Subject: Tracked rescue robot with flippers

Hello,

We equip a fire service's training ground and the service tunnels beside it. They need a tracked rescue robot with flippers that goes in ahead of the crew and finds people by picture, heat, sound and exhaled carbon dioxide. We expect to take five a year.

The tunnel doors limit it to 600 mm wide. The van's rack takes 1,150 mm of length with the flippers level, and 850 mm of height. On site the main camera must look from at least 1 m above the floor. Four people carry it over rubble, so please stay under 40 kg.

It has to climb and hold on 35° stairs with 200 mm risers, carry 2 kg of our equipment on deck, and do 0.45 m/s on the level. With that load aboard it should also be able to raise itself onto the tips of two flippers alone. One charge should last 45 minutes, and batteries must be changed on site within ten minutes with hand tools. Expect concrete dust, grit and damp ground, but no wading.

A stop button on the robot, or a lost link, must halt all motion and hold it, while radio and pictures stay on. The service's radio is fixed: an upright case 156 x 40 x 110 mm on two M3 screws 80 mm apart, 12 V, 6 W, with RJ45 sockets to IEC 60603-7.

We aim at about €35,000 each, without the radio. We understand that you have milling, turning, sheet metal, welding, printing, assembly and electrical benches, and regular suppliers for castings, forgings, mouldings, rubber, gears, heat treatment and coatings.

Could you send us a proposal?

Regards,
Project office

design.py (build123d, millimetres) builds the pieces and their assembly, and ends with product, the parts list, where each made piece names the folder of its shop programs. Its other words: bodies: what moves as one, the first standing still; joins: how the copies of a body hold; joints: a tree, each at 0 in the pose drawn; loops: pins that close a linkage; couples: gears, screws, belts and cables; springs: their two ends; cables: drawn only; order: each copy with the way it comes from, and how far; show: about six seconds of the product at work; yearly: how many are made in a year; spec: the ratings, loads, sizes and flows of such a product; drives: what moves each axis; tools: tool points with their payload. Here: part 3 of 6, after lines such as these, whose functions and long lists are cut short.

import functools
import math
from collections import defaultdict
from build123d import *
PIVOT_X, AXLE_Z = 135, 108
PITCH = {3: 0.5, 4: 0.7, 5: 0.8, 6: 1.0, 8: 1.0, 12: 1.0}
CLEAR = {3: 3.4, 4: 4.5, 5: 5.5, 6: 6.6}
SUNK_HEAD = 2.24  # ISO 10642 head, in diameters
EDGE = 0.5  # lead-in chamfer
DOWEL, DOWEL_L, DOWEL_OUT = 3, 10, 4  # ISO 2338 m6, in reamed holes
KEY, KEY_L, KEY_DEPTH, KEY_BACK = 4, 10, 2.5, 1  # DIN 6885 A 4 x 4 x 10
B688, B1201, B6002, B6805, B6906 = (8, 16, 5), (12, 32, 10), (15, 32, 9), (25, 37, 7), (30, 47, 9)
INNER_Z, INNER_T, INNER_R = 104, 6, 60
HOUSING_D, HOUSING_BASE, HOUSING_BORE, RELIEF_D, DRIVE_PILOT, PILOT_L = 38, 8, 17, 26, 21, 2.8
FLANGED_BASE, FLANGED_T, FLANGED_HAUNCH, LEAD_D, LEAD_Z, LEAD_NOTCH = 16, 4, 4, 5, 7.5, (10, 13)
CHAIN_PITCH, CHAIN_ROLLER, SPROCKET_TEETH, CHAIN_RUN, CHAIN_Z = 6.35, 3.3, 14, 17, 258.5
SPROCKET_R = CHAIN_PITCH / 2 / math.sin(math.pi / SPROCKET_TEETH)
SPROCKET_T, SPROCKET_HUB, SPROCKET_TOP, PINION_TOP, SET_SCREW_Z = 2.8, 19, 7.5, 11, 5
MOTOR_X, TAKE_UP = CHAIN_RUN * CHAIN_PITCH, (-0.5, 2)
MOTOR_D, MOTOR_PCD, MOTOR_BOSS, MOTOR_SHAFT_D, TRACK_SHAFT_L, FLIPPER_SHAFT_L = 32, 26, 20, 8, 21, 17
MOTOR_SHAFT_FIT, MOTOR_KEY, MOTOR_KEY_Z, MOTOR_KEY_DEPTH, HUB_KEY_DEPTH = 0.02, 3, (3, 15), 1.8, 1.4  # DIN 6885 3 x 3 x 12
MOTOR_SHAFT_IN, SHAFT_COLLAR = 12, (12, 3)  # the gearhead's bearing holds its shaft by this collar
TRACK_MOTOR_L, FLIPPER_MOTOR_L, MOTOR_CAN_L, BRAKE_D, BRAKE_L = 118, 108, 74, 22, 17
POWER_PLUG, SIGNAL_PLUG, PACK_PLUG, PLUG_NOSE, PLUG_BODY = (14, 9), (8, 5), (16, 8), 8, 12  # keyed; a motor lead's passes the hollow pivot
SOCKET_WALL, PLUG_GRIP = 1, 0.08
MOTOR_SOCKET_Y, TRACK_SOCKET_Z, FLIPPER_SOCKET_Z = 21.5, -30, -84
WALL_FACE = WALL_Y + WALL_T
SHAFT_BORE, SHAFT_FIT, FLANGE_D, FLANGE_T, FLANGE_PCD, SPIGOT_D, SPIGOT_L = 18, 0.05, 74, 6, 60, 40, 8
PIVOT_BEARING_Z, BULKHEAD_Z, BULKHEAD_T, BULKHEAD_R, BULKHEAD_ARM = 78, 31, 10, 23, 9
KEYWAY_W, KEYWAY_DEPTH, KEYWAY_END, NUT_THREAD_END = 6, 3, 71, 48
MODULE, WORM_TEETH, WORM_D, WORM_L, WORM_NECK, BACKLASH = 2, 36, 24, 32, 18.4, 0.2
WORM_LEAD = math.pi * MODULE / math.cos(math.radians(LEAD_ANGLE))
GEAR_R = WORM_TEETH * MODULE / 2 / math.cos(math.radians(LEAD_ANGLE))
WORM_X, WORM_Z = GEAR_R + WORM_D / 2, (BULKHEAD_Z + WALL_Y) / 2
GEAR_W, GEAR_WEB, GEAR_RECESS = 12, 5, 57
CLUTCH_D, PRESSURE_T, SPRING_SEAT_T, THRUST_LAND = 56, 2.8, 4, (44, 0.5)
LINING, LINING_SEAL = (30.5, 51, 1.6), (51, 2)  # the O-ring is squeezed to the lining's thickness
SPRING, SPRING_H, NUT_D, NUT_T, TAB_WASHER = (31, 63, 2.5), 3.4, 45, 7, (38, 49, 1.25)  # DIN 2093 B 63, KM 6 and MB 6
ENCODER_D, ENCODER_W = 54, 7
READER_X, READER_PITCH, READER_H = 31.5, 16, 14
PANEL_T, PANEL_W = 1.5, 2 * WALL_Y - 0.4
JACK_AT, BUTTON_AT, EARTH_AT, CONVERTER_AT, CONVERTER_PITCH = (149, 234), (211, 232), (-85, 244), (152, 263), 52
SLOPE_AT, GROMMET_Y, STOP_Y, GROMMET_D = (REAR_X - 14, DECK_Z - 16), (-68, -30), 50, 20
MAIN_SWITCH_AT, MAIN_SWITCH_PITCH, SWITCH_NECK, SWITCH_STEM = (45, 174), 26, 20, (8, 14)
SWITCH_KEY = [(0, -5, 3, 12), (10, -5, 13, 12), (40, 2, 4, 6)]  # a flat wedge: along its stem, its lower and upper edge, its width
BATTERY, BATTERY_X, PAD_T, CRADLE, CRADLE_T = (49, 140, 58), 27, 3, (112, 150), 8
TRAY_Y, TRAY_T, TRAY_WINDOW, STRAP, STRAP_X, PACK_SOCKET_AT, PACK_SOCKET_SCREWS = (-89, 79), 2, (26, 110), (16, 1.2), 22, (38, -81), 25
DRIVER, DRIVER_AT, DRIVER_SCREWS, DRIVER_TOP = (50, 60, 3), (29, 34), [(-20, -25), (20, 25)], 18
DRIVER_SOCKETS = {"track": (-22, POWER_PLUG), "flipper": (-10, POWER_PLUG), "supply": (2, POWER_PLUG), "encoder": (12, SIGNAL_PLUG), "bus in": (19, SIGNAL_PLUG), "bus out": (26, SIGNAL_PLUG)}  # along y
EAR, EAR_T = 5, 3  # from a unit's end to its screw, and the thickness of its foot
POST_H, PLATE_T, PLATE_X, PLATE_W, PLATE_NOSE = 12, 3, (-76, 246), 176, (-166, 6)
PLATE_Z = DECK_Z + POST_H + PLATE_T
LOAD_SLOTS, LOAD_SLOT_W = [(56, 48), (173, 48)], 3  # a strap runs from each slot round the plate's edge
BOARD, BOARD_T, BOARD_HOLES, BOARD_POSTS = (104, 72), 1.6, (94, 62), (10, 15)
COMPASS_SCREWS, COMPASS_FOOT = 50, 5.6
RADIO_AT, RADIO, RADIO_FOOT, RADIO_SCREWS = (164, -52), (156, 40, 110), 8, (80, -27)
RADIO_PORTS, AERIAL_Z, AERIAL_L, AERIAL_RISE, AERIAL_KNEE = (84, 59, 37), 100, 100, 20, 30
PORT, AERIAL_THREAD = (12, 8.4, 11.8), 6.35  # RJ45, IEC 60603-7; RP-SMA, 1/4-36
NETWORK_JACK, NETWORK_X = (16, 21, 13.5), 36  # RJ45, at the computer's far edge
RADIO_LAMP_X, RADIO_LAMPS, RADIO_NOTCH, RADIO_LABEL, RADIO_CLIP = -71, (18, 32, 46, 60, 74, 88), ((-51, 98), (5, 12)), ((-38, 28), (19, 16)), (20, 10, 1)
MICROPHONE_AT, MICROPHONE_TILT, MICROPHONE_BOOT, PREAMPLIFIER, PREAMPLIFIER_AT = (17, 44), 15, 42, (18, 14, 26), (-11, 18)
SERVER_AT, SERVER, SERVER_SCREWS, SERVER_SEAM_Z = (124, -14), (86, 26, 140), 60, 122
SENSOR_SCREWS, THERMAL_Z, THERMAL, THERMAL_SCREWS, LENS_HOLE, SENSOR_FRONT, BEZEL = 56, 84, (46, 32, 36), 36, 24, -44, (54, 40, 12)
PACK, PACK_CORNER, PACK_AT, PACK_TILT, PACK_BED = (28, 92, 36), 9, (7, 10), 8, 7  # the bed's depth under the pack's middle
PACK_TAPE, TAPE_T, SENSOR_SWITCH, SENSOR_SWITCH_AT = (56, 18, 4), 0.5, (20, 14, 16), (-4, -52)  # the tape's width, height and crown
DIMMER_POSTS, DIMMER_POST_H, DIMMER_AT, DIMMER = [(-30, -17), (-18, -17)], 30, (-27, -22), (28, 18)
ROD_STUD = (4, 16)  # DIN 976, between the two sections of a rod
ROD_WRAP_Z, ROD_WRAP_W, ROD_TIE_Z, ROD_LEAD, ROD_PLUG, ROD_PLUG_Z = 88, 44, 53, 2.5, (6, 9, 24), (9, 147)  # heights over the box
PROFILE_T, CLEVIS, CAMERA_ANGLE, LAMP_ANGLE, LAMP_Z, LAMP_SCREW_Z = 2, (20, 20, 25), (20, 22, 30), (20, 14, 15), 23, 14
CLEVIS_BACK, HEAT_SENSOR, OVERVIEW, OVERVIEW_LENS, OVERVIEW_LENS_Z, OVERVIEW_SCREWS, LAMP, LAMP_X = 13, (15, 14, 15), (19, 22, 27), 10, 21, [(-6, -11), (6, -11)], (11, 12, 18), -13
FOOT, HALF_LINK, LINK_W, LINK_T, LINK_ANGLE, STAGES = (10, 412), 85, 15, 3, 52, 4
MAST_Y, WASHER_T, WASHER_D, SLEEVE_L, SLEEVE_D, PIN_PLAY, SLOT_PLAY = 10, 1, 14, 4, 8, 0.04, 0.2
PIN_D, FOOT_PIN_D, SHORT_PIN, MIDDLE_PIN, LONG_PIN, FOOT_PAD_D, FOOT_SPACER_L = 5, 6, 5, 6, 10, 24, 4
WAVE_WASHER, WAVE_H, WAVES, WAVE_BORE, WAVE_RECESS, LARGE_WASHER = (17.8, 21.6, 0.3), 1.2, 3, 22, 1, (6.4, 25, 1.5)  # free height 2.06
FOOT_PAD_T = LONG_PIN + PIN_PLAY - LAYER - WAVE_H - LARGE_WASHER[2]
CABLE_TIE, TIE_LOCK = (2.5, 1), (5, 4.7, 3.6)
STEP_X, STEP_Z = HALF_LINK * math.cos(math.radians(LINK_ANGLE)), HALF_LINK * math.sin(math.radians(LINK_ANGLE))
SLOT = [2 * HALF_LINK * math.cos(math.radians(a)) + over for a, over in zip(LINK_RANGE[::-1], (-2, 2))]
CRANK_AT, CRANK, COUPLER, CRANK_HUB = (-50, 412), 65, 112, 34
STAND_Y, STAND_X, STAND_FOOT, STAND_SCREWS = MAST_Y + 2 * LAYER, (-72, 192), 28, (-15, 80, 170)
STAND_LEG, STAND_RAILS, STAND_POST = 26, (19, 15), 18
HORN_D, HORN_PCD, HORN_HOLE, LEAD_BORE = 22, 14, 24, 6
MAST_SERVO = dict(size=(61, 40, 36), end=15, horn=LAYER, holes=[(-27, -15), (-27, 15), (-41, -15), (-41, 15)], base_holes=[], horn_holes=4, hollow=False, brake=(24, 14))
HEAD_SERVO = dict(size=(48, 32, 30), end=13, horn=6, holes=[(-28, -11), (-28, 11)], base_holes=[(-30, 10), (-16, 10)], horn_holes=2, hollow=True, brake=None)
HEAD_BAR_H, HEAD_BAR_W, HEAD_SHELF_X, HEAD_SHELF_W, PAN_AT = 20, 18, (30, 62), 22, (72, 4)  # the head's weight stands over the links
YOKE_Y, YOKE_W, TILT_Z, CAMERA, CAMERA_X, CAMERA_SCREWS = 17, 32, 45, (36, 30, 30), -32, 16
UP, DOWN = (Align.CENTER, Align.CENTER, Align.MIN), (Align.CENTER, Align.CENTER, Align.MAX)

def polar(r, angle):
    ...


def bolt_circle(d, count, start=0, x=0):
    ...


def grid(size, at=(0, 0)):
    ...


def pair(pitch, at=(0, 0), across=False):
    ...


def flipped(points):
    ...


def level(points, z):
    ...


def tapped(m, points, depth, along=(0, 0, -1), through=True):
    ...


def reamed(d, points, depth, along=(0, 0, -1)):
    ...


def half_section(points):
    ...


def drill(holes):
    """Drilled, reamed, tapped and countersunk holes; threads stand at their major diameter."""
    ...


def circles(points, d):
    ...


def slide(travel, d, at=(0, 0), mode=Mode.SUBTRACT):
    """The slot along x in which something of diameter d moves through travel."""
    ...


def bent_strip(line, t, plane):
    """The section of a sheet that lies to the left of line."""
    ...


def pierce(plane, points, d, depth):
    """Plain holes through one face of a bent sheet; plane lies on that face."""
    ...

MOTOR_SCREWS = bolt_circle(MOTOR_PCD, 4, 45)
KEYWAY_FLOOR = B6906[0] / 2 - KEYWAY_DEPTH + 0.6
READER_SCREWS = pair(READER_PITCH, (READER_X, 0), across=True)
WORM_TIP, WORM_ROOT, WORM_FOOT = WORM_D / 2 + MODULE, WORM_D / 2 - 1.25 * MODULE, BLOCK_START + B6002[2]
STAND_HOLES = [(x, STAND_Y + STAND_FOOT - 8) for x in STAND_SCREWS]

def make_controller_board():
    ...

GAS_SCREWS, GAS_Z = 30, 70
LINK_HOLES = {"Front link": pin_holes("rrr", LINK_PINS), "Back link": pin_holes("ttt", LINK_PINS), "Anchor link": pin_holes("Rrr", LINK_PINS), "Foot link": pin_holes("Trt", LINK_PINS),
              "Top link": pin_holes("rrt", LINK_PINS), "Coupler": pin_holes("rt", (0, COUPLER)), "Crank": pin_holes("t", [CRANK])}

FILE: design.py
def link(name, length, pad=False):
    with BuildPart() as strip:
        with BuildSketch():
            with Locations((length / 2, 0)):
                RectangleRounded(length + LINK_W - 2, LINK_W, 4)
            if pad:
                Circle(FOOT_PAD_D / 2)
            if name == "Crank":
                RectangleRounded(CRANK_HUB, CRANK_HUB, 6)
                circles(bolt_circle(HORN_PCD, 4), CLEAR[3])
        extrude(amount=LINK_T)
        drill(LINK_HOLES[name])
    return strip.part


def make_front_link():
    return link("Front link", 2 * HALF_LINK)


def make_back_link():
    return link("Back link", 2 * HALF_LINK)


def make_anchor_link():
    return link("Anchor link", 2 * HALF_LINK, pad=True)


def make_foot_link():
    return link("Foot link", 2 * HALF_LINK, pad=True)


def make_top_link():
    return link("Top link", 2 * HALF_LINK)


def make_coupler():
    return link("Coupler", COUPLER)


def make_crank():
    return link("Crank", CRANK)


STAND_TOP = CRANK_AT[1] + 18
STAND_LINE = [(STAND_Y, STAND_TOP), (STAND_Y, PLATE_Z), (STAND_Y + STAND_FOOT, PLATE_Z)]
STAND_PIN = tapped(FOOT_PIN_D - 1, [(FOOT[0], STAND_Y, FOOT[1])], LINK_T, (0, 1, 0))
MAST_SERVO_SCREWS = [(CRANK_AT[0] - y, CRANK_AT[1] + x) for x, y in MAST_SERVO["holes"]]


def make_mast_stand():
    face, low, rail = Plane.XZ.offset(-STAND_Y), PLATE_Z + 15, FOOT[1] + STAND_RAILS[1]
    (near, _), (far, _), window = *pair(STAND_LEG, FOOT), (FOOT[0] + SLOT[0], STAND_X[1] - STAND_POST)
    with BuildPart() as stand:
        extrude(bent_strip(STAND_LINE, LINK_T, Plane.YZ.offset(STAND_X[0])), STAND_X[1] - STAND_X[0], dir=(1, 0, 0))
        with BuildSketch(face) as cuts:
            Polygon((-27, STAND_TOP + 9), (-27, 385), (near, 385), (near, rail), (far, rail), (far, low), (window[0] - STAND_POST, low), (window[0] - STAND_POST, rail),
                    (STAND_X[1] + 9, rail), (STAND_X[1] + 9, STAND_TOP + 9), align=None)
            with Locations((window[0], low)):
                Rectangle(window[1] - window[0], FOOT[1] - STAND_RAILS[0] - low, align=Align.MIN)
            with Locations((-28, low + 15)):
                Rectangle(58, 30)
            fillet(cuts.vertices(), 3)
            slide(SLOT, FOOT_PIN_D + SLOT_PLAY, FOOT, Mode.ADD)
        extrude(amount=LINK_T, both=True, mode=Mode.SUBTRACT)
        pierce(face, [CRANK_AT], HORN_HOLE, LINK_T)
        pierce(face, MAST_SERVO_SCREWS, CLEAR[3], LINK_T)
        pierce(Plane.XY.offset(PLATE_Z), STAND_HOLES, CLEAR[3], LINK_T)
        drill(STAND_PIN)
    return stand.part


FOOT_PAD_PROFILE = [(LARGE_WASHER[0] / 2, 0), (LARGE_WASHER[1] / 2 - EDGE, 0), (LARGE_WASHER[1] / 2, EDGE), (LARGE_WASHER[1] / 2, FOOT_PAD_T + WAVE_RECESS), (WAVE_BORE / 2, FOOT_PAD_T + WAVE_RECESS),
                    (WAVE_BORE / 2, FOOT_PAD_T), (LARGE_WASHER[0] / 2, FOOT_PAD_T)]


def make_foot_pad():
    with BuildPart() as pad:
        revolve(half_section(FOOT_PAD_PROFILE), Axis.Z)
    return pad.part


HEAD_BAR_LINE = [(HEAD_SHELF_W, HEAD_BAR_H), (0, HEAD_BAR_H), (0, -HEAD_BAR_W / 2)]
HEAD_BAR_PIN = reamed(PIN_D, [(0, 0, 0)], LINK_T, (0, 1, 0))
PAN_SCREWS = [(PAN_AT[0] + x, PAN_AT[1] + y) for x, y in HEAD_SERVO["base_holes"]]


def make_head_bar():
    with BuildPart() as bar:
        extrude(bent_strip(HEAD_BAR_LINE, LINK_T, Plane.YZ.offset(HEAD_SHELF_X[0])), HEAD_SHELF_X[1] - HEAD_SHELF_X[0], dir=(1, 0, 0))
        with BuildSketch(Plane.XZ):
            with Locations((SLOT[1] / 2, 0)):
                RectangleRounded(SLOT[1] + HEAD_BAR_W, HEAD_BAR_W, 4)
            slide(SLOT, PIN_D + SLOT_PLAY)
        extrude(amount=-LINK_T)
        pierce(Plane.XY.offset(HEAD_BAR_H), PAN_SCREWS, CLEAR[3], LINK_T)
        drill(HEAD_BAR_PIN)
    return bar.part


YOKE_LINE = [(-YOKE_Y, TILT_Z + 17), (-YOKE_Y, 0), (12, 0)]
TILT_SCREWS = [(y, TILT_Z + x) for x, y in HEAD_SERVO["holes"]]


def make_head_yoke():
    with BuildPart() as yoke:
        extrude(bent_strip(YOKE_LINE, LINK_T, Plane.YZ), YOKE_W / 2, both=True)
        pierce(Plane.XY, pair(HORN_PCD), CLEAR[3], LINK_T)
        pierce(Plane.XY, [(0, 0)], LEAD_BORE, LINK_T)
        pierce(Plane.XZ.offset(YOKE_Y), [(0, TILT_Z)], HORN_HOLE, LINK_T)
        pierce(Plane.XZ.offset(YOKE_Y), TILT_SCREWS, CLEAR[3], LINK_T)
    return yoke.part


def make_camera_arm():
    with BuildPart() as arm:
        with BuildSketch():
            with Locations((CAMERA_X / 2 - 2, 0)):
                RectangleRounded(30 - CAMERA_X, 22, 6)
            circles(pair(HORN_PCD) + pair(CAMERA_SCREWS, (CAMERA_X, 0)), CLEAR[3])
            circles([(0, 0)], LEAD_BORE)
        extrude(amount=LINK_T)
    return arm.part


# ---------------------------------------------------------------- standard parts and bought units
def hex_socket(z, flats, depth):
    extrude(Face(Wire.make_polygon([(*polar(flats / math.sqrt(3), 60 * k), z) for k in range(6)])), depth, dir=(0, 0, -1), mode=Mode.SUBTRACT)


@functools.cache
def make_screw(kind, m, length):
    r, tip = m / 2, [(0, -length), (m / 2 - m / 9, -length), (m / 2, m / 9 - length)]
    head = {"Button": [(r, 0), (0.95 * m, 0), (0.95 * m, 0.1 * m), (0.8 * m, 0.32 * m), (0.45 * m, 0.55 * m), (0, 0.55 * m)],
            "Cap": [(r, 0), (0.75 * m + 0.5, 0), (0.75 * m + 0.5, 0.9 * m), (0.7 * m + 0.4, m), (0, m)],
            "Sunk": [(r, r - SUNK_HEAD * r), (SUNK_HEAD * r, 0), (0, 0)],
            "Set": [(r, 0), (0, 0)],
            "Tapping": [(r, 0), (0.95 * m, 0), (0.95 * m, 0.45 * m), (0.62 * m, 0.83 * m), (0, 0.83 * m)]}[kind]
    with BuildPart() as screw:
        revolve(half_section(tip + head), Axis.Z)
        hex_socket(head[-1][1], (0.5 if kind == "Set" else 0.8 if kind == "Cap" else 0.64) * m, 0.35 * m)
    return screw.part


def make_nut(m, insert=0):
    flats, height = {3: (5.5, 2.4), 4: (7, 3.2), 5: (8, 4.7)}[m]
    with BuildPart() as nut:
        with BuildSketch():
            RegularPolygon(flats / 2, 6, major_radius=False)
            Circle(m / 2, mode=Mode.SUBTRACT)
        extrude(amount=height)
        if insert:
            with Locations((0, 0, height)):
                add(ring(m, flats - 0.5, insert))
    return nut.part


def ring(bore, outside, width):
    with BuildPart() as part:
        Cylinder(outside / 2, width, align=UP)
        Cylinder(bore / 2, width, align=UP, mode=Mode.SUBTRACT)
    return part.part


def make_rod_stud():
    with BuildPart() as stud:
        Cylinder(ROD_STUD[0] / 2, ROD_STUD[1], align=DOWN)
        chamfer(stud.edges().filter_by(GeomType.CIRCLE), 0.4)
    return stud.part


def make_dowel():
    with BuildPart() as pin:
        Cylinder(DOWEL / 2, DOWEL_L, align=UP)
        chamfer(pin.edges().filter_by(GeomType.CIRCLE), 0.3)
    return pin.part


def ball_track(size, d, mode):
    with Locations((0, 0, size[2] / 2)):
        Torus((size[0] + size[1]) / 4, d / 2, mode=mode)


def make_bearing_inner(size, ball=None):
    bore, land, width = size[0] / 2, (size[0] + 0.32 * (size[1] - size[0])) / 2, size[2]
    with BuildPart() as part:
        revolve(half_section([(bore, 0.3), (bore + 0.3, 0), (land, 0), (land, width), (bore + 0.3, width), (bore, width - 0.3)]), Axis.Z)
        if ball:
            ball_track(size, ball + 0.04, Mode.SUBTRACT)
    return part.part


def make_bearing_outer(size, ball=None):
    """The outer ring with its balls and seals, which stand back from the faces."""
    bore, outside, width = size
    inner, land = (bore + 0.32 * (outside - bore)) / 2 + 0.05, (outside - 0.3 * (outside - bore)) / 2
    with BuildPart() as part:
        revolve(half_section([(inner, 0.3), (land, 0.3), (land, 0), (outside / 2 - 0.3, 0), (outside / 2, 0.3), (outside / 2, width - 0.3), (outside / 2 - 0.3, width), (land, width),
                              (land, width - 0.3), (inner, width - 0.3)]), Axis.Z)
        if ball:
            ball_track(size, ball, Mode.ADD)
    return part.part


def make_seal(size):
    r, h, w = size[0] / 2, (size[1] - size[0]) / 2, size[2]
    case = [(0.93, 0), (1, 0.1), (1, 0.9), (0.93, 1), (0.76, 1), (0.72, 0.28)]
    lip = [(0.3, 0.28), (0.36, 0.88), (0.23, 0.95), (0, 0.72), (0.22, 0)]
    with BuildPart() as seal:
        revolve(half_section([(r + a * h, b * w) for a, b in case] + [(r + a * w, b * w) for a, b in lip]), Axis.Z)
    return seal.part


def tap_holes(points, m, depth, z=0, align=DOWN):
    with Locations(*level(points, z)):
        Cylinder(m / 2, depth, align=align, mode=Mode.SUBTRACT)


def plug_section(size, grip=0):
    """One corner is cut off, so that a plug goes in one way only."""
    with BuildSketch() as section:
        Rectangle(size[0] - grip, size[1] - grip)
        chamfer(section.vertices().group_by(Axis.Y)[-1].sort_by(Axis.X)[-1], size[1] / 4)
    return section.sketch


def make_lead_plug(size):
    with BuildPart() as plug:
        extrude(plug_section(size), -PLUG_NOSE)
        Box(*size, PLUG_BODY, align=UP)
    return plug.part


def lead_socket(place, size):
    """place lies in the socket's mouth and looks out of it."""
    with Locations(place):
        Box(size[0] + 2 * SOCKET_WALL, size[1] + 2 * SOCKET_WALL, PLUG_NOSE + 2, align=DOWN)
    extrude(place * plug_section(size, PLUG_GRIP), -PLUG_NOSE, mode=Mode.SUBTRACT)


TRACK_SOCKET, FLIPPER_SOCKET = Pos(0, MOTOR_SOCKET_Y, TRACK_SOCKET_Z) * Rot(180, 0, 0), Pos(0, MOTOR_SOCKET_Y, FLIPPER_SOCKET_Z)


def gear_motor(length, socket):
    r, can = MOTOR_D / 2, MOTOR_CAN_L - length
    with BuildPart() as motor:
        revolve(half_section([(0, -length - BRAKE_L), (BRAKE_D / 2, -length - BRAKE_L), (BRAKE_D / 2, -length), (r - 1, -length), (r - 0.5, 1 - length), (r - 0.5, 12 - length), (r - 1, 12 - length),
                              (r - 1, can), (r, can), (r, 0), (MOTOR_BOSS / 2, 0), (MOTOR_BOSS / 2, 1.5), (MOTOR_SHAFT_D / 2 + 0.05, 1.5), (MOTOR_SHAFT_D / 2 + 0.05, -MOTOR_SHAFT_IN), (0, -MOTOR_SHAFT_IN)]), Axis.Z)
        with Locations((0, 0, SHAFT_COLLAR[1] / 2 - MOTOR_SHAFT_IN)):
            Cylinder(SHAFT_COLLAR[0] / 2 + 0.2, SHAFT_COLLAR[1] + 0.1, mode=Mode.SUBTRACT)
        tap_holes(MOTOR_SCREWS, 3, 6)
        with Locations((0, r - 1, (socket * Pos(0, 0, -PLUG_NOSE / 2 - 1)).position.Z)):
            Box(POWER_PLUG[0] - 4, 3, PLUG_NOSE + 2)
        lead_socket(socket, POWER_PLUG)
    return motor.part


def make_track_motor():
    return gear_motor(TRACK_MOTOR_L, TRACK_SOCKET)


def make_flipper_motor():
    return gear_motor(FLIPPER_MOTOR_L, FLIPPER_SOCKET)


def make_motor_shaft(length):
    with BuildPart() as shaft:
        with Locations((0, 0, -MOTOR_SHAFT_IN)):
            Cylinder((MOTOR_SHAFT_D - MOTOR_SHAFT_FIT) / 2, length + MOTOR_SHAFT_IN, align=UP)
            Cylinder(SHAFT_COLLAR[0] / 2, SHAFT_COLLAR[1], align=UP)
        chamfer(shaft.edges().sort_by(Axis.Z)[-1], 0.3)
        with Locations((MOTOR_KEY_DEPTH - MOTOR_SHAFT_D / 2, 0, MOTOR_KEY_Z[0])):
            Box(MOTOR_KEY, MOTOR_KEY, MOTOR_KEY_Z[1] - MOTOR_KEY_Z[0], align=(Align.MAX, Align.CENTER, Align.MIN))
    return shaft.part


def wheel_flank(z, side):
    """A flank of the worm wheel's tooth at -x, as the worm generates it z off the mid-plane: (radius, angle) from root to tip."""
    slope, rise, points = math.tan(math.radians(20)), WORM_LEAD / (2 * math.pi), []
    for k in range(5):
        r = WORM_TIP + 0.2 - 1.1 * k
        reach = math.sqrt(r * r - z * z)
        along = rise * math.atan2(z, reach) + side * (WORM_LEAD / 4 - BACKLASH / 2 + (r - WORM_D / 2) * slope)
        contact = (WORM_D / 2 - reach) / (side * slope * reach / r - rise * z / r**2)
        points.append((math.hypot(contact, WORM_X - reach), 180 + math.degrees(math.atan2(contact, WORM_X - reach) - (contact - along) / GEAR_R)))
    return points


def make_worm_wheel():
    """Throated and plunge-hobbed: the worm bears on it along lines, at about 330 MPa under 24 N m."""
    throat, rim, step = WORM_D / 2 - MODULE, GEAR_R + 1.5 * MODULE, 360 / WORM_TEETH
    lip, sections = math.sqrt(throat**2 - (WORM_X - rim) ** 2), []
    for z in (k * (GEAR_W / 4 + 0.05) for k in range(-2, 3)):
        flanks = [[Vector(*polar(r, angle + turn), z) for r, angle in wheel_flank(z, side)] for side, turn in ((1, 0), (-1, step))]
        floor = WORM_X - math.sqrt((WORM_TIP + MODULE / 4) ** 2 - z * z)
        roots = [Vector(*polar(floor, wheel_flank(z, side)[0][1] + turn + side * 0.2), z) for side, turn in ((1, 0), (-1, step))]
        sections.append(Wire([Edge.make_spline(flanks[0]), Edge.make_line(flanks[0][-1], flanks[1][-1]), Edge.make_spline(flanks[1][::-1]),
                              *Wire.make_polygon([flanks[1][0], *roots[::-1], flanks[0][0]], close=False).edges()]))
    gap = Solid.make_loft(sections)
    with BuildPart() as wheel:
        with BuildSketch(Plane.XZ):
            with BuildLine():
                Polyline((rim, lip), (rim, GEAR_W / 2), (GEAR_RECESS / 2, GEAR_W / 2), (GEAR_RECESS / 2, GEAR_WEB / 2), (B6906[0] / 2, GEAR_WEB / 2), (B6906[0] / 2, 0))
                mirror(about=Plane.XZ)
                ThreePointArc((rim, lip), (WORM_X - throat, 0), (rim, -lip))
            make_face()
        revolve(axis=Axis.Z)
        with PolarLocations(0, WORM_TEETH):
            add(gap, mode=Mode.SUBTRACT)
    return wheel.part


def make_axle_key():
    with BuildPart() as key:
        with BuildSketch():
            SlotOverall(KEY_L, KEY)
        extrude(amount=KEY)
    return key.part


def make_sprocket(bore, key, key_depth, top):
    seat = CHAIN_ROLLER / 2 + 0.08
    with BuildPart() as sprocket:
        with BuildSketch(Plane.XY.offset(-SPROCKET_T / 2)):
            Circle(SPROCKET_R + 1.6)
            with PolarLocations(SPROCKET_R, SPROCKET_TEETH, 90):
                Circle(seat, mode=Mode.SUBTRACT)
                Polygon((-0.6, -1.6), (2.4, -3.2), (2.4, 3.2), (-0.6, 1.6), align=None, mode=Mode.SUBTRACT)
        extrude(amount=SPROCKET_T)
        Cylinder(SPROCKET_HUB / 2, top, align=UP)
        Hole(bore / 2)
        Box(bore / 2 + key - key_depth + 0.25, key, 2 * SPROCKET_HUB, align=(Align.MAX, Align.CENTER, Align.CENTER), mode=Mode.SUBTRACT)
        with Locations(Plane.YZ.location * Pos(0, SET_SCREW_Z)):
            Cylinder(1.5, SPROCKET_HUB, align=UP, mode=Mode.SUBTRACT)
    return sprocket.part


def make_chain():
    half = [(k * CHAIN_PITCH, SPROCKET_R) for k in range(CHAIN_RUN)] + [(MOTOR_X + x, y) for x, y in (polar(SPROCKET_R, 90 - k * 360 / SPROCKET_TEETH) for k in range(SPROCKET_TEETH // 2))]
    pins = half + [(MOTOR_X - x, -y) for x, y in half]
    with BuildPart() as chain:
        with BuildSketch(Plane.XY.offset(1.55), Plane.XY.offset(-3.65)):
            with Locations((MOTOR_X / 2, 0)):
                SlotCenterToCenter(MOTOR_X, 2 * SPROCKET_R + 6)
                SlotCenterToCenter(MOTOR_X, 2 * SPROCKET_R - 6, mode=Mode.SUBTRACT)
        extrude(amount=2.1)
        with Locations(*pins):
            Cylinder(CHAIN_ROLLER / 2, 8.9)
    return chain.part


ENCODER_Z = WORM_Z + GEAR_WEB / 2 + LINING[2] + PRESSURE_T


def make_encoder_ring():
    """Its hub backs the limiter, and stands on the pivot bearing's inner ring."""
    length = PIVOT_BEARING_Z - ENCODER_Z
    with BuildPart() as part:
        add(ring(B6906[0], 35, length))
        add(ring(34, THRUST_LAND[0], length - 1))
        with Locations((0, 0, length - 1 - ENCODER_W)):
            add(ring(34, ENCODER_D, ENCODER_W))
    return part.part


def make_o_ring(bore, cord):
    with BuildPart() as seal:
        Torus((bore + cord) / 2, cord / 2)
    return seal.part


def make_encoder_reader():
    with BuildPart() as reader:
        with Locations((ENCODER_D / 2 + 0.4, 0, 0)):
            Box(10, READER_PITCH + 8, READER_H, align=(Align.MIN, Align.CENTER, Align.MAX))
        tap_holes(READER_SCREWS, CLEAR[3], READER_H)
    return reader.part


def make_disc_spring():
    """As compressed from its free height of 4.25: its rim presses the seat at z = SPRING_H, the tab washer its bore at z = 0."""
    bore, rim, t = SPRING[0] / 2, SPRING[1] / 2, SPRING[2]
    with BuildPart() as spring:
        revolve(half_section([(bore, 0), (bore + 1, 0), (rim, SPRING_H - t), (rim, SPRING_H), (rim - 1, SPRING_H), (bore, t)]), Axis.Z)
    return spring.part


def make_ring_nut():
    with BuildPart() as nut:
        add(ring(B6906[0], NUT_D, NUT_T))
        with PolarLocations(NUT_D / 2, 4):
            Box(4, 5, NUT_T, align=UP, mode=Mode.SUBTRACT)
    return nut.part


def make_tab_washer():
    """One tooth is bent into a slot of the nut once the limiter is set; all are drawn flat"""
    with BuildPart() as washer:
        with BuildSketch():
            Circle(TAB_WASHER[0] / 2)
            with PolarLocations(TAB_WASHER[1] / 2, 13):
                Rectangle((TAB_WASHER[1] - TAB_WASHER[0]) / 2 + 1, 5, align=(Align.MAX, Align.CENTER))
            circles([(0, 0)], B6906[0] + 0.1)
            with Locations((KEYWAY_FLOOR + 0.1, 0)):
                Rectangle(KEYWAY_DEPTH, KEYWAY_W - 1, align=(Align.MIN, Align.CENTER))
        extrude(amount=TAB_WASHER[2])
    return washer.part


def make_standoff(m, length, depth, stud=0):
    flats = {3: 5.5, 4: 7}[m]
    with BuildPart() as post:
        Cylinder(0.59 * flats, length, align=UP)
        chamfer(post.edges().filter_by(GeomType.CIRCLE), 0.08 * flats)
        with BuildSketch():
            RegularPolygon(flats / 2, 6, major_radius=False, rotation=30)
        extrude(amount=length, mode=Mode.INTERSECT)
        tap_holes([(0, 0)], m, depth, length)
        if stud:
            Cylinder(m / 2 - 0.65 * PITCH[m], 1.5 * PITCH[m], align=DOWN)
            with Locations((0, 0, -1.5 * PITCH[m])):
                Cylinder(m / 2, stud - 1.5 * PITCH[m], align=DOWN)
            chamfer(post.edges().group_by(Axis.Z)[0], 0.6 * PITCH[m])
        else:
            tap_holes([(0, 0)], m, depth, align=UP)
    return post.part


def make_pin(d, length, thread_length, head):
    r, core, top = d / 2 - 0.015, (d - 1) / 2, length + PIN_PLAY
    with BuildPart() as pin:
        revolve(half_section([(0, -thread_length), (core, -thread_length), (core, 0), (r, 0), (r, top), (d / 2 + 2, top), (d / 2 + 2, top + head - 0.5), (d / 2 + 1.5, top + head), (0, top + head)]), Axis.Z)
        hex_socket(top + head, d / 2, 0.6 * head)
    return pin.part


def make_wave_washer():
    """At its working height."""
    rise = (WAVE_H - WAVE_WASHER[2]) / 2
    rims = [Edge.make_spline([(*polar(d / 2, a), rise + polar(rise, WAVES * a)[0]) for a in range(0, 360, 10)], periodic=True) for d in WAVE_WASHER[:2]]
    with BuildPart() as washer:
        extrude(Face.make_surface_from_curves(*rims), WAVE_WASHER[2], dir=(0, 0, 1))
    return washer.part


def make_cable_tie():
    """Round a link and the two wires on its face; its head lies at the link's edge."""
    half, wires = LINK_W / 2, LINK_T + 2.3
    with BuildPart() as tie:
        with BuildSketch(Plane.YZ):
            inside = Polygon((-half, 0), (half, 0), (half, LINK_T), (3, wires), (-3, wires), (-half, LINK_T), align=None)
            offset(amount=CABLE_TIE[1])
            add(inside, mode=Mode.SUBTRACT)
        extrude(amount=CABLE_TIE[0] / 2, both=True)
        with Locations((0, half, LINK_T / 2)):
            Box(TIE_LOCK[1], TIE_LOCK[2], TIE_LOCK[0] - 0.2, align=(Align.CENTER, Align.MIN, Align.CENTER))
    return tie.part


MOTOR_CAN_R = MOTOR_D / 2 - 1


def make_motor_tie():
    """Round a track motor and its lead."""
    with BuildPart() as tie:
        with BuildSketch():
            slope = math.degrees(math.asin((MOTOR_CAN_R - LEAD_D / 2) / (MOTOR_CAN_R + LEAD_D / 2)))
            for grow, mode in ((CABLE_TIE[1], Mode.ADD), (0, Mode.SUBTRACT)):
                (x0, y0), (x1, y1) = polar(MOTOR_CAN_R + grow, slope), polar(LEAD_D / 2 + grow, slope)
                y1 += MOTOR_CAN_R + LEAD_D / 2
                with BuildLine():
                    ThreePointArc((-x0, y0), (0, -MOTOR_CAN_R - grow), (x0, y0))
                    Line((x0, y0), (x1, y1))
                    ThreePointArc((x1, y1), (0, MOTOR_CAN_R + LEAD_D + grow), (-x1, y1))
                    Line((-x1, y1), (-x0, y0))
                make_face(mode=mode)
        extrude(amount=CABLE_TIE[0] / 2, both=True)
        with Locations((0, -MOTOR_CAN_R - CABLE_TIE[1] / 2, 0)):
            Box(TIE_LOCK[0], TIE_LOCK[2], TIE_LOCK[1], align=(Align.CENTER, Align.MAX, Align.CENTER))
    return tie.part


def make_elastic():
    with BuildPart() as band:
        with BuildSketch():
            with Locations((STEP_X, 0)):
                SlotCenterToCenter(2 * STEP_X, SLEEVE_D + 3)
                SlotCenterToCenter(2 * STEP_X, SLEEVE_D, mode=Mode.SUBTRACT)
        extrude(amount=3)
    return band.part


def make_grommet():
    r = GROMMET_D / 2
    with BuildPart() as grommet:
        revolve(half_section([(7.5, 2), (12, 2), (12.5, 0), (r, 0), (r, -PANEL_T), (12.5, -PANEL_T), (12, -PANEL_T - 2), (7.5, -PANEL_T - 2)]), Axis.Z)
    return grommet.part

def make_bush(hole, bore, length):
    """A rubber cable bush, 0.3 larger than its hole."""
    r, rim = hole / 2 + 0.15, hole / 2 + 0.8
    with BuildPart() as bush:
        revolve(half_section([(bore / 2, 1), (rim, 1), (rim, 0), (r, 0), (r, 0.5 - length), (r - 0.4, -length), (bore / 2, -length)]), Axis.Z)
    return bush.part


BUSH_X = (RELIEF_D / 2 + 0.5, HOUSING_D / 2 + 0.5)


def make_pivot_bush():
    """It is slit to take the lead, and fills the flanged housing's notch; the slit is drawn shut."""
    with BuildPart() as bush:
        with Locations((BUSH_X[0], 0, SPIGOT_L - INNER_T)):
            Box(BUSH_X[1] - BUSH_X[0], LEAD_NOTCH[0], LEAD_NOTCH[1] - SPIGOT_L + INNER_T, align=(Align.MIN, Align.CENTER, Align.MIN))
        with Locations(Plane.YZ.location * Pos(0, LEAD_Z)):
            Cylinder(LEAD_D / 2, HOUSING_D, align=UP, mode=Mode.SUBTRACT)
    return bush.part


def make_battery_strap():
    """Round a pack and the tray; its loose end at the hatch is the pull tab."""
    height = TRAY_T + PAD_T + BATTERY[2]
    with BuildPart() as strap:
        with BuildSketch(Plane.YZ):
            with Locations((0, height / 2)):
                RectangleRounded(BATTERY[1] + 2 * STRAP[1], height + 2 * STRAP[1], STRAP[1])
                Rectangle(BATTERY[1], height, mode=Mode.SUBTRACT)
            with Locations((-BATTERY[1] / 2 - STRAP[1], height - 8)):
                Rectangle(STRAP[1], 36, align=Align.MAX)
        extrude(amount=STRAP[0] / 2, both=True)
    return strap.part


def make_load_strap():
    """Round the equipment plate's edge and through its slot, as it waits for a load."""
    near, far = LOAD_SLOTS[0][1] + LOAD_SLOT_W / 2, PLATE_W / 2
    with BuildPart() as strap:
        with BuildSketch(Plane.YZ):
            with Locations(((near + far) / 2, -PLATE_T / 2)):
                RectangleRounded(far - near + 2 * STRAP[1], PLATE_T + 2 * STRAP[1], STRAP[1])
                Rectangle(far - near, PLATE_T, mode=Mode.SUBTRACT)
        extrude(amount=STRAP[0] / 2, both=True)
    return strap.part


PACK_MOUTH = Pos(0, 0, TRAY_T + 2)


def make_pack_socket():
    """Its flange lies under the tray, at z = 0."""
    with BuildPart() as socket:
        with BuildSketch():
            SlotOverall(PACK_SOCKET_SCREWS + 8, PACK_PLUG[1] + 2 * SOCKET_WALL)
        extrude(amount=-3)
        lead_socket(PACK_MOUTH, PACK_PLUG)
        tap_holes(pair(PACK_SOCKET_SCREWS), 3, 3)
    return socket.part


def case(size, radius=2):
    with BuildPart() as part:
        Box(*size, align=UP)
        fillet(part.edges(), radius)
    return part.part


def make_eared_unit(size):
    """Switchgear on a foot with two ears."""
    with BuildPart() as unit:
        add(case(size, 1))
        Box(min(size[0] - 3, 14), size[1] + 4 * EAR, EAR_T, align=UP)
        tap_holes(pair(size[1] + 2 * EAR, across=True), CLEAR[3], EAR_T, align=UP)
    return unit.part


def make_motor_driver():
    with BuildPart() as driver:
        Box(*DRIVER, align=UP)
        Box(DRIVER[0] - 4, DRIVER[1] - 18, 8, align=UP)
        Box(POWER_PLUG[0] + 2 * SOCKET_WALL, DRIVER[1], DRIVER_TOP - PLUG_NOSE - 1, align=UP)
        for y, size in DRIVER_SOCKETS.values():
            lead_socket(Pos(0, y, DRIVER_TOP), size)
        with Locations(*grid((30, 20))):
            Cylinder(5, DRIVER_TOP + 2, align=UP)
        tap_holes(DRIVER_SCREWS, CLEAR[3], DRIVER[2], align=UP)
    return driver.part


CONVERTER = (64, 28, 18)


def make_converter():
    with BuildPart() as converter:
        add(case(CONVERTER, 1))
        tap_holes(pair(CONVERTER_PITCH), 3, 6, align=UP)
    return converter.part


def make_main_switch():
    with BuildPart() as switch:
        Box(MAIN_SWITCH_PITCH + 10, 28, 26, align=DOWN)
        Cylinder(8, SWITCH_NECK, align=UP)
        tap_holes(pair(MAIN_SWITCH_PITCH), 3, 8)
        tap_holes([(0, 0)], SWITCH_STEM[0] + 0.1, SWITCH_STEM[1], SWITCH_NECK)
    return switch.part


def make_main_switch_key():
    with BuildPart() as key:
        for z, low, high, width in SWITCH_KEY:
            with BuildSketch(Plane((0, (low + high) / 2, SWITCH_NECK + z))):
                RectangleRounded(width, high - low, 0.8)
        loft(ruled=True)
        with Locations((0, 0, SWITCH_NECK)):
            Cylinder(SWITCH_STEM[0] / 2, SWITCH_STEM[1], align=DOWN)  # its bayonet keeps it in while the switch is on
    return key.part


def make_charging_socket():
    with BuildPart() as socket:
        revolve(half_section([(0, -13), (3.25, -13), (3.25, -8), (4, -8), (4, 0), (5, 0), (5, 2), (2.8, 2), (2.8, -7), (1, -7), (1, 0), (0, 0)]), Axis.Z)
    return socket.part


def make_logic_switch():
    with BuildPart() as switch:
        revolve(half_section([(0, -20), (5, -20), (5, -10), (6, -10), (6, 0), (7.5, 0), (7.5, 1), (6.5, 2), (4.7, 2), (4.7, 1), (4.3, 1), (4.3, 3), (0, 3.5)]), Axis.Z)
    return switch.part


STOP_D, STOP_COLLAR, STOP_COLLAR_H, STOP_HEAD, STOP_HEAD_H, STOP_RISE = 16, 20, 5, 30, 14, 27
STOP_NECK, STOP_PANEL, STOP_NUT_H, STOP_DEEP, STOP_BLOCK, STOP_TAB = 9.5, 2, 4, 28, (8.8, 17.8), (2.8, 0.5, 6)


def make_stop_button_body():
    with BuildPart() as body:
        Cylinder(STOP_COLLAR / 2, STOP_COLLAR_H, align=UP)
        fillet(body.edges().group_by(Axis.Z)[-1], 1.2)
        Cylinder(STOP_D / 2, STOP_NECK, align=DOWN)
        with Locations((0, 0, STOP_COLLAR_H)):
            Cylinder(0.41 * STOP_D + 0.15, 10, mode=Mode.SUBTRACT)
    return body.part


def make_stop_button_head():
    with BuildPart() as head:
        with Locations((0, 0, STOP_RISE)):
            Cylinder(STOP_HEAD / 2, STOP_HEAD_H, align=DOWN)
        fillet(head.edges().group_by(Axis.Z)[-1], STOP_HEAD_H / 2)
        fillet(head.edges().group_by(Axis.Z)[0], 1.5)
        with Locations((0, 0, STOP_COLLAR_H - 0.8)):
            Cylinder(0.41 * STOP_D, STOP_RISE - STOP_COLLAR_H - 2, align=UP)
        with BuildSketch(Plane.XY.offset(STOP_RISE)):
            for a in (0, 120, 240):
                SlotArc(CenterArc((0, 0), 0.19 * STOP_HEAD, a, 60), 0.035 * STOP_HEAD)
                with Locations(Location(polar(0.19 * STOP_HEAD, a), a + 30)):
                    RegularPolygon(0.07 * STOP_HEAD, 3)
        extrude(amount=-0.7, mode=Mode.SUBTRACT)
    return head.part


def make_stop_button_nut():
    with BuildPart() as nut:
        with Locations((0, 0, -STOP_PANEL - STOP_NUT_H / 2)):
            Cylinder(STOP_COLLAR / 2, STOP_NUT_H)
            with PolarLocations(STOP_COLLAR / 2, 12):
                Cylinder(1, STOP_NUT_H, mode=Mode.SUBTRACT)
            Cylinder(STOP_D / 2, STOP_NUT_H, mode=Mode.SUBTRACT)
    return nut.part


def make_stop_button_contacts():
    with BuildPart() as contacts:
        with Locations((0, 0, -STOP_NECK)):
            Box(STOP_COLLAR, STOP_COLLAR, 6, align=DOWN)
        fillet(contacts.edges().filter_by(Axis.Z), 2)
        with Locations(*level(pair(STOP_BLOCK[0]), -STOP_DEEP)):
            Box(STOP_BLOCK[0] - 0.3, STOP_BLOCK[1], STOP_DEEP - STOP_NECK - 6, align=UP)
            with Locations(*pair(STOP_BLOCK[1] - 1.6 * STOP_TAB[0], across=True)):
                Box(*STOP_TAB, align=DOWN)
    return contacts.part


NETWORK_MOUTH = Plane((NETWORK_X, BOARD[1] / 2, BOARD_T + NETWORK_JACK[2] / 2), x_dir=(0, 1, 0), z_dir=(1, 0, 0)).location


def make_computer_module():
    with BuildPart() as module:
        add(make_controller_board())
        for at, size in (((-15, 0), (24, 24, 4)), ((16, -16), (20, 12, 3)), ((16, 4), (20, 12, 3)), ((0, -30), (60, 5, 7)), ((-44, 0), (8, 30, 6)), ((NETWORK_X, (BOARD[1] - NETWORK_JACK[1]) / 2), NETWORK_JACK)):
            with Locations((*at, BOARD_T)):
                Box(*size, align=UP)
        with Locations(NETWORK_MOUTH):
            Box(*PORT, align=(Align.MAX, Align.CENTER, Align.CENTER), mode=Mode.SUBTRACT)
    return module.part


def make_compass_module():
    with BuildPart() as module:
        with Locations(*pair(COMPASS_SCREWS)):
            Cylinder(3, 4, align=UP)
        with Locations((0, -4, 4)):
            Box(COMPASS_SCREWS + 8, 30, 1.6, align=UP)
            with Locations((-10, -4, 0), (10, -2, 0)):
                Box(14, 14, 12, align=UP)
        tap_holes(pair(COMPASS_SCREWS), CLEAR[3], COMPASS_FOOT, align=UP)
    return module.part


def make_radio_case():
    with BuildPart() as radio:
        add(case(RADIO, 4))
        with Locations(*[(RADIO[0] / 2, -6, z) for z in RADIO_PORTS]):
            Box(*PORT, align=(Align.MAX, Align.CENTER, Align.CENTER), mode=Mode.SUBTRACT)
        with BuildSketch(Plane.XZ.offset(RADIO[1] / 2)):  # lamp window, the catch's notch and the label's recess
            for at, size in (((RADIO_LAMP_X, (RADIO_LAMPS[0] + RADIO_LAMPS[-1]) / 2), (7, RADIO_LAMPS[-1] - RADIO_LAMPS[0] + 14)), RADIO_NOTCH, RADIO_LABEL):
                with Locations(at):
                    RectangleRounded(*size, 1)
            circles([(RADIO_LAMP_X, z) for z in RADIO_LAMPS], 4)
        extrude(amount=-1, mode=Mode.SUBTRACT)
        with Locations(Plane.YZ.offset(RADIO[0] / 2).location * Pos(-6, AERIAL_Z)):
            Cylinder(AERIAL_THREAD / 2, 6, align=UP)
    return radio.part


def make_radio_foot():
    with BuildPart() as foot:
        with Locations((0, -6, 0)):
            Box(RADIO[0] - 4, RADIO[1] + 14, RADIO_FOOT, align=DOWN)
        tap_holes(pair(RADIO_SCREWS[0], (0, RADIO_SCREWS[1])), CLEAR[3], RADIO_FOOT)
    return foot.part


def make_radio_clip():
    """It lies under the foot's rear screw, against the case and over the foot's edge."""
    (width, height, t), side, edge = RADIO_CLIP, -RADIO[1] / 2, RADIO_SCREWS[1] - 6
    with BuildPart() as clip:
        with BuildSketch(Plane.YZ):
            Polygon((side, 0), (side, height), (side - t, height), (side - t, t), (edge - t, t), (edge - t, t - RADIO_FOOT), (edge, t - RADIO_FOOT), (edge, 0), align=None)
        extrude(amount=width / 2, both=True)
        fillet(clip.edges().filter_by(Axis.Y).group_by(Axis.Z)[0], 6)
        pierce(Plane.XY, [(0, RADIO_SCREWS[1])], CLEAR[3], t)
    return clip.part


def make_radio_aerial():
    with BuildPart() as aerial:
        with Locations(Plane.YZ):
            Cylinder(5, AERIAL_KNEE, align=UP)
            Cylinder(AERIAL_THREAD / 2, 7, align=UP, mode=Mode.SUBTRACT)
        with Locations((AERIAL_KNEE, 0, 0)):
            Sphere(5.6)
        with Locations(Location((AERIAL_KNEE, 0, 0), (0, 90 - AERIAL_RISE, 0))):
            Cylinder(5, AERIAL_L, align=UP)
        fillet(aerial.faces().sort_by(Axis.X)[-1].edges(), 3)
    return aerial.part


PLUG_L = 38


def make_plug():
    with BuildPart() as plug:
        Box(PORT[0], PORT[1] + PLUG_GRIP, PORT[2] + PLUG_GRIP, align=(Align.MAX, Align.CENTER, Align.CENTER))
        for x, size, corner in ((0, (14, 16), 2), (24, (14, 16), 2), (PLUG_L, (8, 8), 3)):
            with BuildSketch(Plane.YZ.offset(x)):
                RectangleRounded(*size, corner)
        loft(ruled=True)
    return plug.part


def make_microphone():
    with BuildPart() as microphone:
        with BuildSketch():
            SlotOverall(62, 20)
        extrude(amount=12)
        fillet(microphone.edges().group_by(Axis.Z)[-1], 5)
        with Locations((0, -8, 0)):
            Box(58, 38, 1.5, align=UP)
        with Locations((0, -18.5, 1.5)):
            with GridLocations(5, 0, 11, 1):
                Box(2, 17, 1.5, align=UP)  # ribs
        with Locations(Plane.YZ.offset(-MICROPHONE_BOOT).location * Pos(0, 5)):
            Cone(1.8, 4, 14, align=UP)  # the lead's boot
    return microphone.part


def make_video_server():
    with BuildPart() as server:
        add(case(SERVER, 2))
        with BuildSketch(Plane.XY.offset(SERVER_SEAM_Z)):
            Rectangle(*SERVER[:2])
            RectangleRounded(SERVER[0] - 1, SERVER[1] - 1, 1.5, mode=Mode.SUBTRACT)
        extrude(amount=1, mode=Mode.SUBTRACT)
        tap_holes(pair(SERVER_SCREWS), 3, 7, align=UP)
    return server.part


def make_thermal_camera():
    with BuildPart() as camera:
        Box(*THERMAL, align=DOWN)
        Cylinder(LENS_HOLE / 2 - 1, 8, align=UP)
        tap_holes([(0, 0)], 16, 1.5, 8)
        tap_holes(pair(THERMAL_SCREWS), 3, 7)
    return camera.part


def make_gas_sensor():
    with BuildPart() as sensor:
        Box(GAS_SCREWS + 10, 40, 16, align=DOWN)
        tap_holes(pair(GAS_SCREWS), 3, 7)
    return sensor.part


def make_overview_camera():
    """It looks along z, from the face that is screwed to its bracket."""
    depth, width, height = OVERVIEW
    with BuildPart() as camera:
        with Locations((0, -2, -depth)):
            add(case((width, height, depth), 2))
        Cylinder(OVERVIEW_LENS / 2, PROFILE_T + 2, align=UP)
        tap_holes([(0, 0)], OVERVIEW_LENS - 3, 1, PROFILE_T + 2)
        tap_holes(OVERVIEW_SCREWS, 3, 6)
    return camera.part


def lens_unit(size, lens, m, top):
    """A small case that looks forward, with one tapped hole in its top or its foot."""
    with BuildPart() as unit:
        add(case(size, 2))
        with Locations(Plane.YZ.offset(-size[0] / 2).location * Pos(0, size[2] / 2)):
            Cylinder(lens / 2, 3, align=DOWN)
        tap_holes([(0, 0)], m, 7, size[2] * top, DOWN if top else UP)
    return unit.part


def make_heat_sensor():
    return lens_unit(HEAT_SENSOR, 9, 4, True)


def make_lamp():
    return lens_unit(LAMP, 7, 3, False)


def make_lamp_dimmer():
    """An open board with its choke, capacitors and terminals; its origin lies over the middle of the box."""
    with BuildPart() as dimmer:
        with Locations(DIMMER_AT):
            Box(*DIMMER, BOARD_T, align=UP)
            with Locations((3, -4, BOARD_T)):
                Cylinder(4.5, 13, align=UP)
            with Locations((-5, -5, BOARD_T), (11, -5, BOARD_T)):
                Cylinder(2.5, 9, align=UP)
            with Locations((-11, 0, BOARD_T)):
                Box(6, 15, 11, align=UP)
            with Locations((-2, -5, 0)):
                Box(12, 6, 7, align=DOWN)
        tap_holes([(DIMMER_AT[0] - 11, DIMMER_AT[1] + y) for y in (-5, 0, 5)], 3, 2, BOARD_T + 11)
        tap_holes(DIMMER_POSTS, CLEAR[3], BOARD_T, align=UP)
    return dimmer.part


def make_rod_plug():
    """Plug and socket, mated, with their latch."""
    with BuildPart() as plug:
        add(case(ROD_PLUG, 0.8))
        with Locations((ROD_PLUG[0] / 2, 0, ROD_PLUG[2] / 2)):
            Box(3, 3, 10)
    return plug.part


def lashing(d, width, t, lock=None):
    """Tape or a cable tie round a rod of diameter d and the lead that lies beside it, along x."""
    with BuildPart() as band:
        with BuildSketch():
            for grow, mode in ((t, Mode.ADD), (0 if lock else 0.02, Mode.SUBTRACT)):
                r, small, apart = d / 2 + grow, ROD_LEAD / 2 + 0.1 + grow, (d + ROD_LEAD) / 2 + 0.1
                lean = math.degrees(math.acos((r - small) / apart))
                flank = [(apart + polar(small, lean)[0], polar(small, lean)[1]), polar(r, lean)]
                Circle(r, mode=mode)
                Polygon(*flipped(flank)[::-1], *flank, align=None, mode=mode)
                with Locations((apart, 0)):
                    Circle(small, mode=mode)
        extrude(amount=width)
        if lock:
            with Locations((-d / 2 - t / 2, 0, width / 2)):
                Box(lock[2], lock[0], lock[1], align=(Align.MAX, Align.CENTER, Align.CENTER))
    return band.part


def make_pack_tape():
    """It arches over the pack, and holds its lead down."""
    length, height, crown = PACK_TAPE
    with BuildPart() as tape:
        with BuildSketch(Plane.XZ):
            for grow, mode in ((TAPE_T, Mode.ADD), (0, Mode.SUBTRACT)):
                RectangleRounded(PACK[0] + 2 * grow, 2 * (PACK[2] + crown + grow), PACK_CORNER + crown + grow, mode=mode)
        extrude(amount=length / 2, both=True)
        split(bisect_by=Plane.XY.offset(PACK[2] + crown - height))
    return tape.part


def make_sensor_switch():
    """The pack's plug lies on top of it."""
    with BuildPart() as switch:
        add(case(SENSOR_SWITCH, 2))
        with Locations((0, 0, SENSOR_SWITCH[2] - 1)):
            add(case((SENSOR_SWITCH[0] + 2, 9, 8), 1))
        with Locations((-2, -SENSOR_SWITCH[1] / 2, SENSOR_SWITCH[2] / 2)):
            Box(5, 5, 4)
    return switch.part


def make_servo_case(servo):
    length, width, height = servo["size"]
    with BuildPart() as body:
        with Locations((servo["end"] - length / 2, 0, -height)):
            Box(length, width, height, align=UP)
        fillet(body.edges().filter_by(Axis.Z), 2)
        tap_holes([(0, 0)], HORN_D + 0.1, 5)
        tap_holes(servo["holes"], 3, 6)
        if servo["base_holes"]:
            tap_holes(servo["base_holes"], 3, 6, -height, UP)
        if servo["brake"]:
            with Locations((servo["end"] - length + width / 2, 0, -height)):
                Cylinder(servo["brake"][0] / 2, servo["brake"][1], align=DOWN)
        if servo["hollow"]:
            Hole(LEAD_BORE / 2)
    return body.part


def make_servo_horn(servo):
    with BuildPart() as horn:
        with Locations((0, 0, -5)):
            Cylinder(HORN_D / 2, servo["horn"] + 5, align=UP)
        tap_holes(bolt_circle(HORN_PCD, servo["horn_holes"]), 3, 6, servo["horn"])
        if servo["hollow"]:
            Hole(LEAD_BORE / 2)
    return horn.part


def make_head_camera():
    with BuildPart() as camera:
        add(case(CAMERA, 2))
        with Locations(Location((-CAMERA[0] / 2, 0, CAMERA[2] / 2), (0, -90, 0))):
            Cylinder(9, 12, align=UP)
        tap_holes(pair(CAMERA_SCREWS), 3, 6, align=UP)
    return camera.part


# ---------------------------------------------------------------- where each copy stands, and the order of assembly
# Screws, pins and studs in metal threads go in with medium threadlocker; worms, chains and seal lips are greased.
PLACES, BODIES, JOINS, SCREWS = defaultdict(list), defaultdict(list, frame=[]), [], {}
JOINTS, COUPLES, LOOPS, DRIVES, ORDER = [], [], [], [], []
FLIP = Rot(180, 0, 0)


def way(place, local=(0, 0, 1)):
    return [round(v, 4) for v in (place * Pos(local)).position - place.position]


def spot(place, local=(0, 0, 0)):
    return [round(v, 3) for v in (place * Pos(local)).position]


def copy(name, place, body="frame"):
    PLACES[name].append(place)
    BODIES[body].append(f"{name}-{len(PLACES[name])}")
    return BODIES[body][-1]


def step(steps, copies, source=None, travel=60, **more):
    steps.append({"put": copies, **({"from": list(source), "travel": travel} if steps and source else {}), **more})


def put(steps, name, place, body="frame", local=(0, 0, 1), travel=60, **more):
    """One copy, which comes along one of its own axes."""
    made = copy(name, place, body)
    step(steps, [made], local and way(place, local), travel, **more)
    return made


def put_all(steps, name, places, body="frame", local=(0, 0, 1), travel=60):
    made = [copy(name, place, body) for place in places]
    step(steps, made, way(places[0], local), travel)
    return made


def screws(steps, kind, m, length, face, points, body="frame", colour=""):
    """Screws whose heads bear on face, at its points."""
    name = f"{kind} screw M{m}x{length} {colour}".strip()
    SCREWS[name] = kind, m, length, colour
    return put_all(steps, name, [face * Pos(p) for p in points], body, travel=length + 4)


def bring(steps, name, built, source, travel=120):
    steps.append({"group": name, "steps": built})
    step(steps, ["@" + name], source, travel)


def bearing(steps, number, place, seat, outer_body, inner_body, local=(0, 0, 1)):
    outer, inner = copy(f"Bearing {number} outer", place, outer_body), copy(f"Bearing {number} inner", place, inner_body)
    step(steps, [outer, inner], way(place, local), 40)
    JOINS.append([outer, seat, "press"])
    return inner


def hinge(name, on, moves, at, axis, **more):
    JOINTS.append({"name": name, "type": "hinge", "on": on, "moves": moves, "at": list(at), "axis": list(axis), **more})


def motor(steps, name, place, body, shaft_body, turn=0):
    parts = [copy(name, place * Rot(0, 0, turn), body), copy(name + " shaft", place, shaft_body)]
    step(steps, parts, way(place, (0, 0, -1)), 60)
    return parts


def dowels(steps, face, points, into, body="frame"):
    """Dowels whose outer ends lie in face, pressed into a piece."""
    JOINS.extend([pin, into, "press"] for pin in put_all(steps, "Dowel", [face * Pos(*p, -DOWEL_L) for p in points], body, travel=DOWEL_L + 2))


def plug_in(steps, size, mouth, unit, body="frame", **more):
    name = {POWER_PLUG: "Power plug", SIGNAL_PLUG: "Signal plug", PACK_PLUG: "Pack plug"}[size]
    JOINS.append([put(steps, name, mouth, body, travel=PLUG_NOSE + 2, **more), unit, "press"])  # held by latch and contact springs


def unit_frame(sx, sy):
    return Plane((sx * PIVOT_X, 0, AXLE_Z), x_dir=(sx, 0, 0), z_dir=(0, sy, 0)).location


def wall_face(side, y=WALL_FACE):
    """A face across the body, on which points are (-side * x, z)."""
    return Plane((0, side * y, 0), x_dir=(-side, 0, 0), z_dir=(0, side, 0)).location


def on_wall(side, points):
    return [(-side * x, z) for x, z in points]


def facing_front(x, z):
    return Plane((x, 0, z), x_dir=(0, -1, 0), z_dir=(-1, 0, 0)).location


def under(z):
    return Pos(0, 0, z) * FLIP
